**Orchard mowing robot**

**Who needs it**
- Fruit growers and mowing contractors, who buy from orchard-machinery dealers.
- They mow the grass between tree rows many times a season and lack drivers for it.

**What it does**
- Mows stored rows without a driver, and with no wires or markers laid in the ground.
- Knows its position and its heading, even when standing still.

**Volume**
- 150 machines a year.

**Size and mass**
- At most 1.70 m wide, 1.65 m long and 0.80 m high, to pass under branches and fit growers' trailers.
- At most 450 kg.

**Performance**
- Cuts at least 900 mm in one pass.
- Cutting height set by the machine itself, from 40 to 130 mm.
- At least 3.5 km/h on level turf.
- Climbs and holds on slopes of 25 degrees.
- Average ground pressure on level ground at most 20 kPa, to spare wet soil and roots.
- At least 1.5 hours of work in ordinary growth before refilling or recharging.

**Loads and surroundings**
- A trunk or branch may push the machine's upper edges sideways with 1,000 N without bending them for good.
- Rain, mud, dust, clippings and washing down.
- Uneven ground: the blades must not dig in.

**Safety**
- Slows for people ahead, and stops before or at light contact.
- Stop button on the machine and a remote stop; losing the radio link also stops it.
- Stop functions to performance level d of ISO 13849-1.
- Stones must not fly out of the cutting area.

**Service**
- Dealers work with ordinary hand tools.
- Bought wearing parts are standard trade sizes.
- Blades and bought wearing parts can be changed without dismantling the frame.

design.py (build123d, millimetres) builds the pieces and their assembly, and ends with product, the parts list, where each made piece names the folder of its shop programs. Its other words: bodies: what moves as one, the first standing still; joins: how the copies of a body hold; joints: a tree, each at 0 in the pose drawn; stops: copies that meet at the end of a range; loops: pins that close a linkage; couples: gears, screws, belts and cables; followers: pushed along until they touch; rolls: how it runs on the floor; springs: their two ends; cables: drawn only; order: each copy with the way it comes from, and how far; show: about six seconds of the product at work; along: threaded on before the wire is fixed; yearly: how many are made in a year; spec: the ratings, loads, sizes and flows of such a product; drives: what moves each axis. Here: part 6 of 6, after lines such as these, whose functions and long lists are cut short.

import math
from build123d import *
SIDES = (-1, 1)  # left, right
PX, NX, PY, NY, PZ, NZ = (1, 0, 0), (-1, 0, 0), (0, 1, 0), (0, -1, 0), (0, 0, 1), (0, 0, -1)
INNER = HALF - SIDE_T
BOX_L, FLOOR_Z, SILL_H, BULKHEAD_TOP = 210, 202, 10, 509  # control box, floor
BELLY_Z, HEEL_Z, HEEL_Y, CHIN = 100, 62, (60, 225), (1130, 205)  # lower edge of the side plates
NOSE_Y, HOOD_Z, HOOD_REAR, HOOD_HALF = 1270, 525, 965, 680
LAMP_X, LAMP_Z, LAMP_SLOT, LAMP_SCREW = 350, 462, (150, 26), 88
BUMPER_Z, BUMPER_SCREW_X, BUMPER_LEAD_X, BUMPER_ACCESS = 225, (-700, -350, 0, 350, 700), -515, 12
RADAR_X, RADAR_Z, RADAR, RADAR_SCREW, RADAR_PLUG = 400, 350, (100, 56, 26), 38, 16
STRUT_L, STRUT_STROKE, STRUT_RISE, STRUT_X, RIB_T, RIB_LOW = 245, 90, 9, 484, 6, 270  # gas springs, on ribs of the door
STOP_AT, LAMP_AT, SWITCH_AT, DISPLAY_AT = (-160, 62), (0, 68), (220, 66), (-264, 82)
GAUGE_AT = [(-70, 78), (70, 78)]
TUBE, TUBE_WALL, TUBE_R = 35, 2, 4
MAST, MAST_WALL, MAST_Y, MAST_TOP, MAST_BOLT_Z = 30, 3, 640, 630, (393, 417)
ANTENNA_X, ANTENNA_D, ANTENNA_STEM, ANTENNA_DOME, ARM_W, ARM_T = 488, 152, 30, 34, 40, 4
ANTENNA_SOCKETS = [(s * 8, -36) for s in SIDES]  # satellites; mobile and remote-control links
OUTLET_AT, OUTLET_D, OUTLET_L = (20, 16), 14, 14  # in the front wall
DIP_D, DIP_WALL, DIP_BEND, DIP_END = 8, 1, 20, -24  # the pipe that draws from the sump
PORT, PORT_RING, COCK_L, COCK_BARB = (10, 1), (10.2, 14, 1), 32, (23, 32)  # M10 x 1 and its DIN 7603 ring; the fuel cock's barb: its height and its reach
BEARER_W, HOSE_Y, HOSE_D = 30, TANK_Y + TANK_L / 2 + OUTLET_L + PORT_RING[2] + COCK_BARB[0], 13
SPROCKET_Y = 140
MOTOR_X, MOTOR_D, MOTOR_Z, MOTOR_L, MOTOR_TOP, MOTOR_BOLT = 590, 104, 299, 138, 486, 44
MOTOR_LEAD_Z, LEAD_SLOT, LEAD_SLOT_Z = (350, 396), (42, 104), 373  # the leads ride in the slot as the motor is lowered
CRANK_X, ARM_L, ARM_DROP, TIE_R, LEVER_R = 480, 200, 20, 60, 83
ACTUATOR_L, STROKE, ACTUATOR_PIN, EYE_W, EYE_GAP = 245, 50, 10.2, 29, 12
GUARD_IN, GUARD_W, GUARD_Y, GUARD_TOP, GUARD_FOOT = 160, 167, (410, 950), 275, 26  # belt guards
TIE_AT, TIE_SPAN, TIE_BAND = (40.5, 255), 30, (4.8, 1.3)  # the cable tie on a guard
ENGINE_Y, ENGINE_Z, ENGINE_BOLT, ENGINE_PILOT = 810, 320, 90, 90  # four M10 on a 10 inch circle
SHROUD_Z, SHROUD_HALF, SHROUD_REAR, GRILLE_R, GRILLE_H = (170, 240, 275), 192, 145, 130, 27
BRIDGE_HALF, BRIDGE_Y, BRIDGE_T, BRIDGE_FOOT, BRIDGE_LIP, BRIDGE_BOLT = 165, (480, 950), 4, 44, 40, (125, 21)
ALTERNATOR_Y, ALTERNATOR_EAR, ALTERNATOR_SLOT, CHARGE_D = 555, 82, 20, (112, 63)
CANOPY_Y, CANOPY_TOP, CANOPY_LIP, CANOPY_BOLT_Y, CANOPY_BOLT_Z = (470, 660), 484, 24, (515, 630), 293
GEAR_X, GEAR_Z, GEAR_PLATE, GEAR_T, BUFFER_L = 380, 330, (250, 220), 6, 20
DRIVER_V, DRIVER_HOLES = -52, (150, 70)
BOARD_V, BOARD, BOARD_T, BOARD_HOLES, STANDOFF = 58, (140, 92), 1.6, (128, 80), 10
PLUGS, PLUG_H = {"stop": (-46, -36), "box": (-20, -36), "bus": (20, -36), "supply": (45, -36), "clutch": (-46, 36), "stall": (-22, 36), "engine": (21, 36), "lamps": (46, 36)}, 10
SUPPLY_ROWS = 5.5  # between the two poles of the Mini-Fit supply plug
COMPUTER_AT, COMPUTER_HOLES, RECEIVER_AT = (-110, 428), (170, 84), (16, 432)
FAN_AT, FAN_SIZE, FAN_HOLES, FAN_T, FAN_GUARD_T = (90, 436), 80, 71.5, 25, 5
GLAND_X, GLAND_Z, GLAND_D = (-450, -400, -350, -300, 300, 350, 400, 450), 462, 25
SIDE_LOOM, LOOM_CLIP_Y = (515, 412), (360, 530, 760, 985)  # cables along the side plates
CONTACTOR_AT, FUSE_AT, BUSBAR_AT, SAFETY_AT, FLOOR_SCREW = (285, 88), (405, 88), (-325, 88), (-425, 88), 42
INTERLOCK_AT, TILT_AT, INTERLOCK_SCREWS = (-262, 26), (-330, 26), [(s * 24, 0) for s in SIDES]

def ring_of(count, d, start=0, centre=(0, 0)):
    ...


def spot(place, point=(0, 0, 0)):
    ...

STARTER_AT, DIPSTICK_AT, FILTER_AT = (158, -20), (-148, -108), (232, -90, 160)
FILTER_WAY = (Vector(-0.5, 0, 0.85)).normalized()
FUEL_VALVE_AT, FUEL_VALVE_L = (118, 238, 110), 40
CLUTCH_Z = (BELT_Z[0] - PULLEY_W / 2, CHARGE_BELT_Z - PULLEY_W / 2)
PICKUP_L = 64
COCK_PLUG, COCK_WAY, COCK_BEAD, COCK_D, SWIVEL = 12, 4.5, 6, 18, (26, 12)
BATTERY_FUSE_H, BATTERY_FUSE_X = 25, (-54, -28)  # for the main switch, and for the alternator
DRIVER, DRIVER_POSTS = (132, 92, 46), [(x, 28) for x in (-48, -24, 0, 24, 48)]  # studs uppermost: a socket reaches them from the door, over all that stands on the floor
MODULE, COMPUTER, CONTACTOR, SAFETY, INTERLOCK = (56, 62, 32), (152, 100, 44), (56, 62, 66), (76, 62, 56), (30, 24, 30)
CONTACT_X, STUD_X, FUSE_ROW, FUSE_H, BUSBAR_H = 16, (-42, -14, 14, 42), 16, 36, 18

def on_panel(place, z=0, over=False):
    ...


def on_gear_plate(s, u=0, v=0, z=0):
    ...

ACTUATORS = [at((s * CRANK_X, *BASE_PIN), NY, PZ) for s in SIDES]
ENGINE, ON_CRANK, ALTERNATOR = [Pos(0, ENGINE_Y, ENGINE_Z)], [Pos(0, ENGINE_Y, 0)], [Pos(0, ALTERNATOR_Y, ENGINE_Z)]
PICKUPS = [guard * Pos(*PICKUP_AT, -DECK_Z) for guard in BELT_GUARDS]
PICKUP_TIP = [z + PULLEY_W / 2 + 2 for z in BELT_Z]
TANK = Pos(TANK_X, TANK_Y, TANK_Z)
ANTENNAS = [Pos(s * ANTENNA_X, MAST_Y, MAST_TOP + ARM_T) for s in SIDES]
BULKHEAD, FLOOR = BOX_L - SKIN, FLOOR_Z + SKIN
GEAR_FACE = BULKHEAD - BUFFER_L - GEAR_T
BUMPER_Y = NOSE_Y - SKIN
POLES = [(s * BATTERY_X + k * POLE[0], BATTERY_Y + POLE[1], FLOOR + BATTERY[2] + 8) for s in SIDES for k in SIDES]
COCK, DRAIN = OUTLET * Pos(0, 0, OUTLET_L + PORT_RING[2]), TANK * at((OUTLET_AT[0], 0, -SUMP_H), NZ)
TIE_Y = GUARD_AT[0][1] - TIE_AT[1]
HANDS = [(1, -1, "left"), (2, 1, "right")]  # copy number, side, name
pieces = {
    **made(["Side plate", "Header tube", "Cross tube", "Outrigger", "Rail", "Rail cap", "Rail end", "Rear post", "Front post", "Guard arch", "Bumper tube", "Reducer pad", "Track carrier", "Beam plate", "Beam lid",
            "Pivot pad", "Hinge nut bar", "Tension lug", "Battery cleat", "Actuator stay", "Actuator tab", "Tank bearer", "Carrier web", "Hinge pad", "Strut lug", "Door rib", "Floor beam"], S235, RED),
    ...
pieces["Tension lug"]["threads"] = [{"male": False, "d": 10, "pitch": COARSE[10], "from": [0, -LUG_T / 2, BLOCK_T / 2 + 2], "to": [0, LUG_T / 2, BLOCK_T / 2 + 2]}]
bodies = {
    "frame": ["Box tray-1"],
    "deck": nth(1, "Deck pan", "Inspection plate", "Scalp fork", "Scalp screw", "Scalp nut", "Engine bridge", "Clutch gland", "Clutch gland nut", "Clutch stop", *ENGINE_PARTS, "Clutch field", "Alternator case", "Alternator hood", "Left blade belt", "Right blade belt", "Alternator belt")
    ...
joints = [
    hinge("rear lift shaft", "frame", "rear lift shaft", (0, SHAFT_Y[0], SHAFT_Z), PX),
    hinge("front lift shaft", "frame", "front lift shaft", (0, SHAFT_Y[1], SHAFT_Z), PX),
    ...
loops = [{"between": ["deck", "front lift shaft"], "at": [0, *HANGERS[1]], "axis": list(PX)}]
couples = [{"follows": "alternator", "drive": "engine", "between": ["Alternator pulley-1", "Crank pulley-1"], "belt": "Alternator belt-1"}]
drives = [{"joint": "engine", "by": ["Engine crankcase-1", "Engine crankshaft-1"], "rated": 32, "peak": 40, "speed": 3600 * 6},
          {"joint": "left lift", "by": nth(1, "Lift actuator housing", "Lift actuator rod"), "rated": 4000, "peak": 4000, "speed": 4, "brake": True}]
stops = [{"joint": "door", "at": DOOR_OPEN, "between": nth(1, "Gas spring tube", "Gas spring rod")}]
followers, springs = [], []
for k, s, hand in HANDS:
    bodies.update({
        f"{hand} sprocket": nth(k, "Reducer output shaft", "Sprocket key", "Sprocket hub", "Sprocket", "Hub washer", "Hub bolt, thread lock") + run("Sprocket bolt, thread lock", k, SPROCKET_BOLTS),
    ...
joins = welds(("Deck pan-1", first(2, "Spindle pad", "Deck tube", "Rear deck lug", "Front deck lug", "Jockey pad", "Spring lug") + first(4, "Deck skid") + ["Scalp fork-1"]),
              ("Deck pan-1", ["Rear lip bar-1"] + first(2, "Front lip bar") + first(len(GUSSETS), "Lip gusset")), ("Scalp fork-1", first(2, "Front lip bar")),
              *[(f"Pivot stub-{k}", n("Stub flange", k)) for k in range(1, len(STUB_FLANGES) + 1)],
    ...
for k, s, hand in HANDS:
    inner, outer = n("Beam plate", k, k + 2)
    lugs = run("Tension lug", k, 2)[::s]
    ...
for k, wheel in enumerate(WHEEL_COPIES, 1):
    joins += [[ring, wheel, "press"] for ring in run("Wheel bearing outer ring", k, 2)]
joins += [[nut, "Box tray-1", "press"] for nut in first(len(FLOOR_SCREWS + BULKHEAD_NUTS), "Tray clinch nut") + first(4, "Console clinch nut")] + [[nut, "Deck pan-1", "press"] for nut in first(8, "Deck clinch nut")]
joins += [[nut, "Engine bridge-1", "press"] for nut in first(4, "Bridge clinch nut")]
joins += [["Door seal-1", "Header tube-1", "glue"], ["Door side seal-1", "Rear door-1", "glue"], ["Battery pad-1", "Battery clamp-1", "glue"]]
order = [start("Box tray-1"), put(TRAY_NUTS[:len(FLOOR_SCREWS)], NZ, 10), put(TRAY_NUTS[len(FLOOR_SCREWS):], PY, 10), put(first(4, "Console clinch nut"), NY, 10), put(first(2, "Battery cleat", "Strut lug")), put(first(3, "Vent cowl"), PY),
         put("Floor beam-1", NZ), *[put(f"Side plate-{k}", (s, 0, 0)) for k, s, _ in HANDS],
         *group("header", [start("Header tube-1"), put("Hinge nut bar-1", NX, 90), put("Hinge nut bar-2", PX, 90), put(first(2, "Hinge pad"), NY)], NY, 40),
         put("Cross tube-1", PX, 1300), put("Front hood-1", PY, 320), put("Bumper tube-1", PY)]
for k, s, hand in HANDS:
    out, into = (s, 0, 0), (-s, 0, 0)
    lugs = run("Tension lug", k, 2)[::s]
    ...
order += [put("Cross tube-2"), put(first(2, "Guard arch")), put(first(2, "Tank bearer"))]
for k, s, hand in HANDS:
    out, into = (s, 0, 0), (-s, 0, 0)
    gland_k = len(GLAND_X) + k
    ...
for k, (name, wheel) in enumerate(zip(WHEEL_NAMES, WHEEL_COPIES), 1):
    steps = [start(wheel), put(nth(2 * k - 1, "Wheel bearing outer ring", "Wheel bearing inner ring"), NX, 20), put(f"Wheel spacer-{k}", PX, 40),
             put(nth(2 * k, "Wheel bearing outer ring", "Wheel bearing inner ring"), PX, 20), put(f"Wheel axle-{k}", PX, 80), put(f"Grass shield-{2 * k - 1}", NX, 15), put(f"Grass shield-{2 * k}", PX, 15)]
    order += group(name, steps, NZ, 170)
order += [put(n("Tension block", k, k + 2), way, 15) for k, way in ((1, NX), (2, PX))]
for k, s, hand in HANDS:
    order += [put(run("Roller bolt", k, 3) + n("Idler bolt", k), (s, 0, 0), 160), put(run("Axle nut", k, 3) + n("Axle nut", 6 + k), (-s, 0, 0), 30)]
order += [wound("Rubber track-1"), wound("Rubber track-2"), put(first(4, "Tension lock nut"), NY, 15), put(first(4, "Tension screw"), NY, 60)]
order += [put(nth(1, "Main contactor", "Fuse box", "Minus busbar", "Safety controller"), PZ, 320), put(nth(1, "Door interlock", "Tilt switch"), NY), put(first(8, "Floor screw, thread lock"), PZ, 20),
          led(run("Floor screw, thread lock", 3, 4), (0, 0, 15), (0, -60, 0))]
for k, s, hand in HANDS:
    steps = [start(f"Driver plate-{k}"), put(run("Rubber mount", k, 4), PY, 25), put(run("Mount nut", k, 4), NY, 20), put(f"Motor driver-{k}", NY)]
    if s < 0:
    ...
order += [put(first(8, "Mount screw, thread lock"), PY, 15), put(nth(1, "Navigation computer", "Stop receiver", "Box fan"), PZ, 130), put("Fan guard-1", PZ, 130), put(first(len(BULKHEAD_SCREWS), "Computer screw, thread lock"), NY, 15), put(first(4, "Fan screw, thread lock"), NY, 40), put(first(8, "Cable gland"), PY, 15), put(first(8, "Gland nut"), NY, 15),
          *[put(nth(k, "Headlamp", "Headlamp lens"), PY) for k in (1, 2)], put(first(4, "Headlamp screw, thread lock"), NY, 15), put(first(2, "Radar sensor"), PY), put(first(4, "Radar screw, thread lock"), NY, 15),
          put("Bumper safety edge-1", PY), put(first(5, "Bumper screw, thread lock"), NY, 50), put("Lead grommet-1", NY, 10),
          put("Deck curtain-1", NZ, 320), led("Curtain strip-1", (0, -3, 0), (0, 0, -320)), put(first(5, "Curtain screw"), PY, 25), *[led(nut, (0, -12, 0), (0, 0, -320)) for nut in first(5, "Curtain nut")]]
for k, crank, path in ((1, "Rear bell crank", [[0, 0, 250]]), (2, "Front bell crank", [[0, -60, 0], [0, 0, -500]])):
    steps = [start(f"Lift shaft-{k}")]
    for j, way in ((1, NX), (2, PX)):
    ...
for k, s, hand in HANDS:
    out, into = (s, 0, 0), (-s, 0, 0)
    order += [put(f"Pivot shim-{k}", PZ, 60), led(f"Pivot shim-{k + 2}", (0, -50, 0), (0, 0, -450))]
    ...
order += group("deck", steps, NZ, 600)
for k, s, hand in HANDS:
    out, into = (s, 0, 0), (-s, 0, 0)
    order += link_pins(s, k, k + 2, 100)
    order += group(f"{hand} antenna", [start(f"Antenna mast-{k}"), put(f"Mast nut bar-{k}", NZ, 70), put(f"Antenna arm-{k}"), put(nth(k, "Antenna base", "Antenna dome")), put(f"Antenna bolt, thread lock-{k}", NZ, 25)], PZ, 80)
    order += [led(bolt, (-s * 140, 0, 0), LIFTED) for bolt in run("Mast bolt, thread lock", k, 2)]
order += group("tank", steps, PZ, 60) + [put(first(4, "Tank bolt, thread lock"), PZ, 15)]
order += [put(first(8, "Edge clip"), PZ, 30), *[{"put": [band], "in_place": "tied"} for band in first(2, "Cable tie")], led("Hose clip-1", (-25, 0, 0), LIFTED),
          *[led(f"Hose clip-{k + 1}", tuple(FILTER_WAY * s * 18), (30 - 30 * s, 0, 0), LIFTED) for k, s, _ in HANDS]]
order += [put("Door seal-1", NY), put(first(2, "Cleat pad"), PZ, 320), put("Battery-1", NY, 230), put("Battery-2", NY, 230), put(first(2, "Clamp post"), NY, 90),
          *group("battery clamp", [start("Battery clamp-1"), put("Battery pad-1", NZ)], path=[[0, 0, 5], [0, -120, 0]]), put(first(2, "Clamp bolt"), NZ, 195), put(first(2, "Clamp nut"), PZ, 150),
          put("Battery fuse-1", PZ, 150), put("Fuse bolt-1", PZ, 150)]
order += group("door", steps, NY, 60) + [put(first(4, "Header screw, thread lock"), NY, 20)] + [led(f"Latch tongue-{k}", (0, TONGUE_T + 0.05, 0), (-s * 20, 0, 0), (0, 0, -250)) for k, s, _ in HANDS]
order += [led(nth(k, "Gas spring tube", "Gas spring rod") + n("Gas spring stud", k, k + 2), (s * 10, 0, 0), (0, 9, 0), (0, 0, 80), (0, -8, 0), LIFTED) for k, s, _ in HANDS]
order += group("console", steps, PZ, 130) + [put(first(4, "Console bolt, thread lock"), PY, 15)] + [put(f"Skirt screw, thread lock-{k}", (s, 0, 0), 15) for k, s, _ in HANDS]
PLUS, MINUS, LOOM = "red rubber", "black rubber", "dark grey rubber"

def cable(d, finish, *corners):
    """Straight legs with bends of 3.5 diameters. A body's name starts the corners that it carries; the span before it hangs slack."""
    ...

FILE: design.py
def plug(name, k=0, row=0):
    """From pole k of one of the vehicle board's plugs, straight out."""
    x, y, z = spot(on_gear_plate(1, 0, BOARD_V, STANDOFF + BOARD_T + PLUG_H), (PLUGS[name][0] + 7.6 * k, PLUGS[name][1] + SUPPLY_ROWS * row, 0))
    return lambda lane: [(x, y, z), (x, lane, z)]


def behind(fitting, deep, u=0, out=20):
    """Into the back of a panel fitting."""
    return [spot(on_panel(fitting), (u, 0, -deep - out)), spot(on_panel(fitting), (u, 0, -deep))]


def gland(k, lane, u=0, w=0, out=55):
    """Through a gland of the bulkhead, from the lane inside the box."""
    return [(GLAND_X[k] + u, y, GLAND_Z + w) for y in (lane, BOX_L + out)]


def to_deck(k, lane, u=0, out=60):
    """Through a gland and down the bulkhead to the slack loop."""
    return [*gland(k, lane, u, out=out), (GLAND_X[k] + u, BOX_L + out, LOOP_Z), "deck"]


LOOP_Z, LOOM_Z, CROSSING_Z, HIGH_Z = 395, GUARD_TOP + 4.5, 384, 478  # where the loops begin; on the belt guards; over the batteries; under the console
FIRST_BAR, SECOND_BAR, BARS = [[(x + u, y + v, FLOOR + high + 8) for u in STUD_X] for (x, y), v, high in ((FUSE_AT, -FUSE_ROW, FUSE_H), (FUSE_AT, FUSE_ROW, FUSE_H), (BUSBAR_AT, 0, BUSBAR_H))]
POLE_FUSES, SWITCH_STUDS = [(POLES[3][0] + x, POLES[3][1], POLES[3][2] + BATTERY_FUSE_H - 2) for x in BATTERY_FUSE_X], [spot(on_panel(SWITCH_AT), (s * 12, 0, -56)) for s in SIDES]
CONTACTS = [(CONTACTOR_AT[0] + s * CONTACT_X, CONTACTOR_AT[1], FLOOR + CONTACTOR[2] + 8) for s in SIDES]
STUDS = {s: [(s * (GEAR_X + u), GEAR_FACE - DRIVER[2] - 8, GEAR_Z + DRIVER_V + v) for u, v in DRIVER_POSTS] for s in SIDES}  # plus, minus, three phases
MODULE_Y, MODULE_Z, LIFT_X, CONVERTER_X = GEAR_FACE - MODULE[2], GEAR_Z + BOARD_V, BOARD_HOLES[0] / 2 - GEAR_X, -BOARD_HOLES[0] / 2 - GEAR_X

COMPUTER_Y, RECEIVER_Y, DRIVER_TOP = BULKHEAD - COMPUTER[2], BULKHEAD - MODULE[2], GEAR_Z + DRIVER_V + DRIVER[1] / 2
ALTERNATOR_STUDS = [spot(ALTERNATOR[0], (s * 25, -29, 134)) for s in SIDES]
STARTER_STUD, FILTER_ENDS = spot(ENGINE[0], (STARTER_AT[0] + 4, STARTER_AT[1] - 55, 139)), [[Vector(spot(ENGINE[0], FILTER_AT)) + FILTER_WAY * s * t for t in (32, 95)] for s in SIDES]


def moved(point, x=None, y=None, z=None):
    return tuple(old if new is None else new for old, new in zip(point, (x, y, z)))


def via(start, *moves):
    """Corners from a start, each given by the coordinates that change."""
    points = list(start) if isinstance(start, list) else [start]
    for move in moves:
        points.append(moved(points[-1], **move))
    return points


def tied(s, u):
    """Into the cable tie on a belt guard, u from its middle."""
    return s * (GUARD_IN + TIE_AT[0] + u), TIE_Y - 20, LOOM_Z


def to(x=None, y=None, z=None):
    return {"x": x, "y": y, "z": z}


def on_safety(u, v):
    return SAFETY_AT[0] + u, SAFETY_AT[1] + v, FLOOR + SAFETY[2]


def from_safety(k, lane):
    """The k-th cable from the safety controller's lid to its lane over the batteries."""
    return via(on_safety(28 - 9 * k, 4 + 7 * k), to(z=345 + 7 * k), to(x=-310), to(x=-235, y=lane, z=CROSSING_Z))


def to_pickup(side):
    x, y, z = spot(PICKUPS[side], (0, 0, PICKUP_TIP[side] + PICKUP_L))
    return via(tied(SIDES[side], 12), to(y=y - 90), to(x=x, y=y - 35, z=z + 22), to(y=y), to(z=z))


def coax(s, j):
    """From the computer through the bulkhead; the left dome's inner socket is the stop receiver's."""
    k = 1 if s < 0 else -2
    if (s, j) == (-1, 1):
        inside = via((RECEIVER_AT[0] - 10, RECEIVER_Y + 14, RECEIVER_AT[1] + MODULE[1] / 2), to(z=HIGH_Z + 11), to(x=-40, y=154), to(x=GLAND_X[k] + 20), to(x=GLAND_X[k] - 3.6, z=GLAND_Z + 3))
    else:
        inside = via((COMPUTER_AT[0] + (30 + 4 * j) * s, COMPUTER_Y, HIGH_Z - 7), to(y=122 + 3 * j), to(x=GLAND_X[k] + (3.6 - 4 * j) * s))
    return [*inside, *gland(k, 180, 3.6 * s, 3 * j, 110)]


cables = [
    cable(11, MINUS, POLES[1], POLES[2]),
    # Both leads of the main switch lie in loops, so that the console lifts by 200 and is laid forward.
    cable(11, PLUS, *via(POLE_FUSES[0], to(x=-5, y=100), to(y=163, z=451), to(x=SWITCH_STUDS[0][0])), SWITCH_STUDS[0]),
    cable(11, PLUS, *via(SWITCH_STUDS[1], to(x=462, y=62), to(y=48, z=322), to(x=FIRST_BAR[1][0], y=58, z=305)), FIRST_BAR[1]),
    cable(11, PLUS, *via(FIRST_BAR[0], to(x=355, z=340)), CONTACTS[1]),
    cable(11, PLUS, *via(CONTACTS[0], to(y=96, z=345), to(x=SECOND_BAR[0][0], y=SECOND_BAR[0][1] - 2)), SECOND_BAR[0]),
    cable(11, MINUS, *via(POLES[0], to(x=BARS[3][0], y=BARS[3][1])), BARS[3]),
    cable(9, PLUS, *via(SECOND_BAR[1], to(x=346, y=122, z=268)), STUDS[1][0]),
    cable(9, PLUS, *via(SECOND_BAR[2], to(z=CROSSING_Z + 11), to(x=300), to(x=220, y=122), to(x=STUDS[-1][0][0])), STUDS[-1][0]),
    cable(9, MINUS, *via(BARS[1], to(x=-350, y=116, z=258)), STUDS[-1][1]),
    cable(9, MINUS, *via(BARS[2], to(x=-300, y=104, z=262), to(x=-218, y=128, z=300), to(z=CROSSING_Z), to(x=STUDS[1][1][0] - 60), to(x=STUDS[1][1][0], z=320)), STUDS[1][1]),
    cable(5, PLUS, *via(SECOND_BAR[3], to(z=CROSSING_Z + 20), to(x=310), to(x=230, y=131, z=CROSSING_Z + 11), to(x=LIFT_X + 12), to(y=MODULE_Y))),
    cable(5, MINUS, *via(BARS[0], to(x=-372, y=108, z=270), to(z=320), to(x=LIFT_X - 26, y=128, z=MODULE_Z - 18), to(y=MODULE_Y))),
    cable(4, PLUS, *via(FIRST_BAR[3], to(z=300), to(x=434, y=90, z=plug("supply", row=0.5)(0)[0][2])), *plug("supply", row=0.5)(120)[::-1]),
    cable(4, MINUS, *via(STUDS[1][1], to(x=372, y=116, z=322)), *plug("supply", row=-0.5)(112)[::-1]),
    cable(8, PLUS, *via(POLE_FUSES[1], to(x=170, y=142, z=409), to(x=GLAND_X[4] - 3), to(z=GLAND_Z)), *to_deck(4, 190, -3),
          *via(tied(1, -10.5), to(y=BRIDGE_Y[0] - 12), to(z=360), to(x=ALTERNATOR_STUDS[1][0], z=ALTERNATOR_STUDS[1][2]), to(y=ALTERNATOR_STUDS[1][1]))),
    cable(9, PLUS, *via(FIRST_BAR[2], to(y=84, z=380), to(x=GLAND_X[5], y=88, z=GLAND_Z)), *to_deck(5, 170),
          *via(tied(1, -2), to(y=STARTER_STUD[1]), to(z=STARTER_STUD[2]), to(x=STARTER_STUD[0]))),
    cable(9, MINUS, *via(BARS[0], to(y=75, z=330), to(x=GLAND_X[3], y=85, z=GLAND_Z - 12)), *to_deck(3, 160),
          *via(tied(-1, -2), to(y=ENGINE_Y - 100), to(y=ENGINE_Y - 20, z=ENGINE_Z + 13), to(x=-ENGINE_BOLT - 20))),
    cable(8, MINUS, "deck", *via(moved(ALTERNATOR_STUDS[0], x=-29, y=ALTERNATOR_Y - 25), to(x=-80), to(y=CANOPY_Y[1] - 20), to(x=-40, y=ENGINE_Y - 125))),
    cable(7, LOOM, *via(plug("engine")(118), to(x=362, z=GLAND_Z)), *to_deck(6, 188, -3.5),
          *via(tied(1, 6), to(y=ENGINE_Y - 135), to(x=144, y=ENGINE_Y - 120, z=ENGINE_Z + 70), to(z=ENGINE_Z + SHROUD_Z[0] + 45))),
    cable(4, LOOM, "deck", *via(spot(ENGINE[0], (154, -112, SHROUD_Z[0] + 45)), to(z=ENGINE_Z + 115), to(y=STARTER_STUD[1] - 20))),  # on to the starter's solenoid
    cable(4, LOOM, "deck", *via(spot(ENGINE[0], (158, -75, 60)), to(z=ENGINE_Z + 32), to(y=ENGINE_Y + FUEL_VALVE_AT[1]), to(x=FUEL_VALVE_AT[0]), to(z=ENGINE_Z + FUEL_VALVE_AT[2] - FUEL_VALVE_L))),  # and to the carburettor's
    cable(6, LOOM, *via(plug("clutch")(131), to(x=315, y=157, z=HIGH_Z), to(x=GLAND_X[2] + 3.5)), *to_deck(2, 188, 3.5),
          *via(tied(-1, 6), to(y=ENGINE_Y - 90), to(y=ENGINE_Y, z=CANOPY_BOLT_Z), to(x=-120), to(x=-70, z=CLUTCH_Z[1] - 14))),
    cable(4, LOOM, *via(plug("stall", -0.5)(144), to(x=372, y=150, z=HIGH_Z), to(x=GLAND_X[2] - 3.5)), *to_deck(2, 188, -3.5), *to_pickup(0)),
    cable(4, LOOM, *via(plug("stall", 0.5)(126), to(x=GLAND_X[4] + 5, z=GLAND_Z)), *to_deck(4, 170, 5), *to_pickup(1)),
    cable(4, LOOM, *from_safety(0, 114), *via((CONTACTOR_AT[0], 114, CROSSING_Z), to(z=FLOOR + CONTACTOR[2]))),  # mirror contact
    cable(5, LOOM, *from_safety(1, 143), (290, 143, CROSSING_Z), *plug("stop")(143)[::-1]),
    cable(4, LOOM, *from_safety(2, 157), *via((240, 157, CROSSING_Z), to(z=DRIVER_TOP - 35), to(x=GEAR_X - DRIVER[0] / 2))),
    cable(4, LOOM, *via((SAFETY_AT[0] - SAFETY[0] / 2, 105, FLOOR + 48), to(x=RIB_T - STRUT_X), to(y=165), to(x=-GEAR_X - DRIVER[0] / 2))),
    cable(4, LOOM, *via((SAFETY_AT[0] + 20, SAFETY_AT[1] - SAFETY[1] / 2, FLOOR + 18), to(y=TILT_AT[1]), to(x=TILT_AT[0] - INTERLOCK[0] / 2))),
    cable(4, LOOM, *via((SAFETY_AT[0] + 10, SAFETY_AT[1] - SAFETY[1] / 2, FLOOR + 48), to(y=INTERLOCK_AT[1]), to(x=INTERLOCK_AT[0]), to(z=FLOOR + INTERLOCK[2]))),
    cable(4, LOOM, *from_safety(3, 137), *via((RECEIVER_AT[0] - 30, 137, CROSSING_Z), to(x=RECEIVER_AT[0], z=RECEIVER_AT[1] - 20), to(y=RECEIVER_Y))),
    cable(5, LOOM, *via(on_safety(-10, -16), to(y=64, z=400), to(x=-100), to(y=100), to(x=STOP_AT[0])), spot(on_panel(STOP_AT), (0, 4, -47))),
    cable(5, LOOM, *via(on_safety(-20, -24), to(y=52, z=402), to(x=LAMP_AT[0])), behind(LAMP_AT, 42)[1]),
    cable(4, LOOM, *via(on_safety(-22, 10), to(z=GLAND_Z - 3)), *gland(0, 180, 3.6, -3, 40),
          *via((2 - SIDE_LOOM[0], BOX_L + 75, SIDE_LOOM[1] + 8), to(y=CHIN[0] - 110), to(x=7 - SIDE_LOOM[0], y=CHIN[0] - 80), to(y=CHIN[0], z=SIDE_LOOM[1] - 40), to(x=BUMPER_LEAD_X, z=BUMPER_Z), to(y=BUMPER_Y + TUBE))),
    cable(4, LOOM, *via(plug("box", -0.5)(140), to(x=CONTACTOR_AT[0] + 15, z=320), to(z=FLOOR + 50), to(y=CONTACTOR_AT[1] + CONTACTOR[1] / 2))),
    cable(4, LOOM, *via(plug("box", 0.5)(142), to(x=350, y=160, z=FAN_AT[1] - 38), to(x=FAN_AT[0] + FAN_SIZE), to(y=BULKHEAD - FAN_T / 2, z=FAN_AT[1] - 25), to(x=FAN_AT[0] + FAN_SIZE / 2))),
    cable(5, LOOM, *via(plug("bus")(143), to(z=DRIVER_TOP))),
    cable(5, LOOM, *via(plug("bus", -0.8)(140), to(x=380, y=136, z=CROSSING_Z), to(x=300, y=150), to(x=-225), to(z=DRIVER_TOP - 15), to(x=DRIVER[0] / 2 - GEAR_X))),
    cable(5, LOOM, *via((-GEAR_X - 10, 165, DRIVER_TOP), to(z=MODULE_Z), to(x=LIFT_X - MODULE[0] / 2))),
    cable(5, LOOM, *via((-GEAR_X - 18, 172, DRIVER_TOP), to(z=MODULE_Z - 15), to(x=CONVERTER_X + MODULE[0] / 2))),
    cable(5, LOOM, *via((LIFT_X + MODULE[0] / 2, 175, MODULE_Z + 15), to(x=COMPUTER_AT[0] - COMPUTER[0] / 2))),
    cable(5, LOOM, *via((CONVERTER_X + 10, MODULE_Y, MODULE_Z + 20), to(y=128), to(x=COMPUTER_AT[0] - 55), to(y=COMPUTER_Y))),
    # The leads of display, gauges and stop button lie in loops too.
    cable(5, LOOM, *via((COMPUTER_AT[0] - 60, COMPUTER_Y, COMPUTER_AT[1] - 5), to(y=140), to(x=DISPLAY_AT[0] - 110), to(y=102), to(x=DISPLAY_AT[0] - 12, z=418)), behind(DISPLAY_AT, 26)[1]),
    cable(4, LOOM, *via((COMPUTER_AT[0] + 65, COMPUTER_Y, COMPUTER_AT[1] + 17), to(y=146), to(x=-190), to(y=116), to(x=GAUGE_AT[0][0] - 10, z=412)), behind(GAUGE_AT[0], 38, -10)[1]),
    cable(4, LOOM, *behind(GAUGE_AT[0], 38, 10, 16)[::-1], *behind(GAUGE_AT[1], 38, -10, 16)),
    cable(4, LOOM, *via(on_safety(-14, 22), to(z=400), to(x=GLAND_X[1] + 3.6, z=GLAND_Z - 20), to(y=150, z=GLAND_Z)), *gland(1, 180, 3.6, 0, 48),
          *via((GLAND_X[1], BOX_L + 85, SIDE_LOOM[1] + 18), to(x=7 - SIDE_LOOM[0], y=BOX_L + 130, z=SIDE_LOOM[1] + 7), to(y=CHIN[0] - 130), to(x=12 - SIDE_LOOM[0], y=CHIN[0] - 100), to(y=CHIN[0], z=RADAR_Z), to(y=NOSE_Y - 40), to(x=-RADAR_X - 3), to(y=NOSE_Y - 12))),
    cable(4, LOOM, *via((3 - RADAR_X, NOSE_Y - 12, RADAR_Z), to(y=NOSE_Y - 32), to(x=RADAR_X), to(y=NOSE_Y - 12))),
    cable(HOSE_D, MINUS, *via(spot(COCK, (COCK_BEAD + 9 - COCK_BARB[1], 0, COCK_BARB[0])), to(x=CRANK_X - 50)), "deck", *FILTER_ENDS[0][::-1]),  # fuel hose, NBR
    cable(HOSE_D, MINUS, "deck", FILTER_ENDS[1][0], FILTER_ENDS[1][0] + FILTER_WAY * 41, spot(ENGINE[0], (150, -50, SHROUD_Z[1] - 5))),  # on to the engine's fuel pump
]
for k, s, hand in HANDS:
    outer = 0 if s < 0 else -1
    motor, lift_top = s * (MOTOR_X - MOTOR_D / 2 + 2), spot(ACTUATORS[k - 1], (72, 0, 40))
    cables += [cable(6, PLUS, *via(stud, to(x=stud[0] + 8 * s, z=338 - 7 * j), to(x=s * (INNER - 52), y=SPROCKET_Y + v, z=MOTOR_LEAD_Z[0] + w), to(x=motor)))
               for j, (stud, (v, w)) in enumerate(zip(STUDS[s][2:], ring_of(3, 9, 90)))]
    cables += [
        cable(7, LOOM, *via((s * (GEAR_X + DRIVER[0] / 2), SPROCKET_Y + 24, DRIVER_TOP - 20), to(x=s * (INNER - 50)), to(y=SPROCKET_Y, z=MOTOR_LEAD_Z[1]), to(x=motor - s))),
        cable(6, LOOM, *via((LIFT_X - 14 + 6 * s, 160, MODULE_Z + MODULE[1] / 2), *([to(y=135, z=HIGH_Z), to(x=GLAND_X[outer])] if s > 0 else [to(z=442), to(x=GLAND_X[outer], y=150, z=GLAND_Z + 3)])), *gland(outer, 186, 0, 3.8, 62),
              *via((s * (SIDE_LOOM[0] - 7), BOX_L + 110, SIDE_LOOM[1]), to(y=lift_top[1] - 110)), f"{hand} actuator", moved(lift_top, z=lift_top[2] + 12), lift_top),
        cable(5, LOOM, *via(plug("lamps", s / 2)(143), *([to(x=GLAND_X[outer] + 12, z=GLAND_Z - 4)] if s > 0 else [to(z=HIGH_Z), to(x=GLAND_X[outer] - 12)])), *gland(outer, 192, 3.6 * s, -3, 48),
              *via((s * SIDE_LOOM[0], BOX_L + 90, SIDE_LOOM[1]), to(y=CHIN[0] - 30), to(y=CHIN[0] + 30, z=LAMP_Z), to(y=NOSE_Y - 35), to(x=s * LAMP_X), to(y=NOSE_Y - 8))),
        *[cable(4, MINUS, *coax(s, j), *via(spot(ANTENNAS[k - 1], (*socket, -40)), to(z=MAST_TOP + ARM_T + ANTENNA_STEM - 22))) for j, socket in zip(SIDES, ANTENNA_SOCKETS)],
    ]

product = {
    "name": "Tracked orchard mowing robot",
    "yearly": 150,
    "pieces": pieces, "bodies": bodies, "joins": joins, "joints": joints, "loops": loops, "couples": couples, "followers": followers, "springs": springs, "stops": stops, "drives": drives, "cables": cables, "order": order,
    "rolls": {"along": list(PY), "wheels": [[f"{hand} track", f"Sprocket-{k}"] for k, _, hand in HANDS]},
    "show": [{"move": {"left lift": -STROKE / 2, "engine": 720}, "seconds": 1.5},
             {"move": {"roll": 900, "engine": 2880}, "seconds": 3, "steady": True},
             {"move": {"left lift": STROKE / 2, "engine": 3600}, "seconds": 1.5}],
    "spec": {"grams": 350000, "size": [1530, 1468, 704], "volts": 24, "use": "vehicle, outdoor",
             "flows": [{"of": "petrol", "bar": 0, "in": list(spot(TANK, (OUTLET_AT[0], 0, DIP_END + 2))), "out": list(spot(COCK, (2 - COCK_BARB[1], 0, COCK_BARB[0]))), "open": {"fuel cock": 0}, "shut": {"fuel cock": 90}, "bore": 4}]},
}
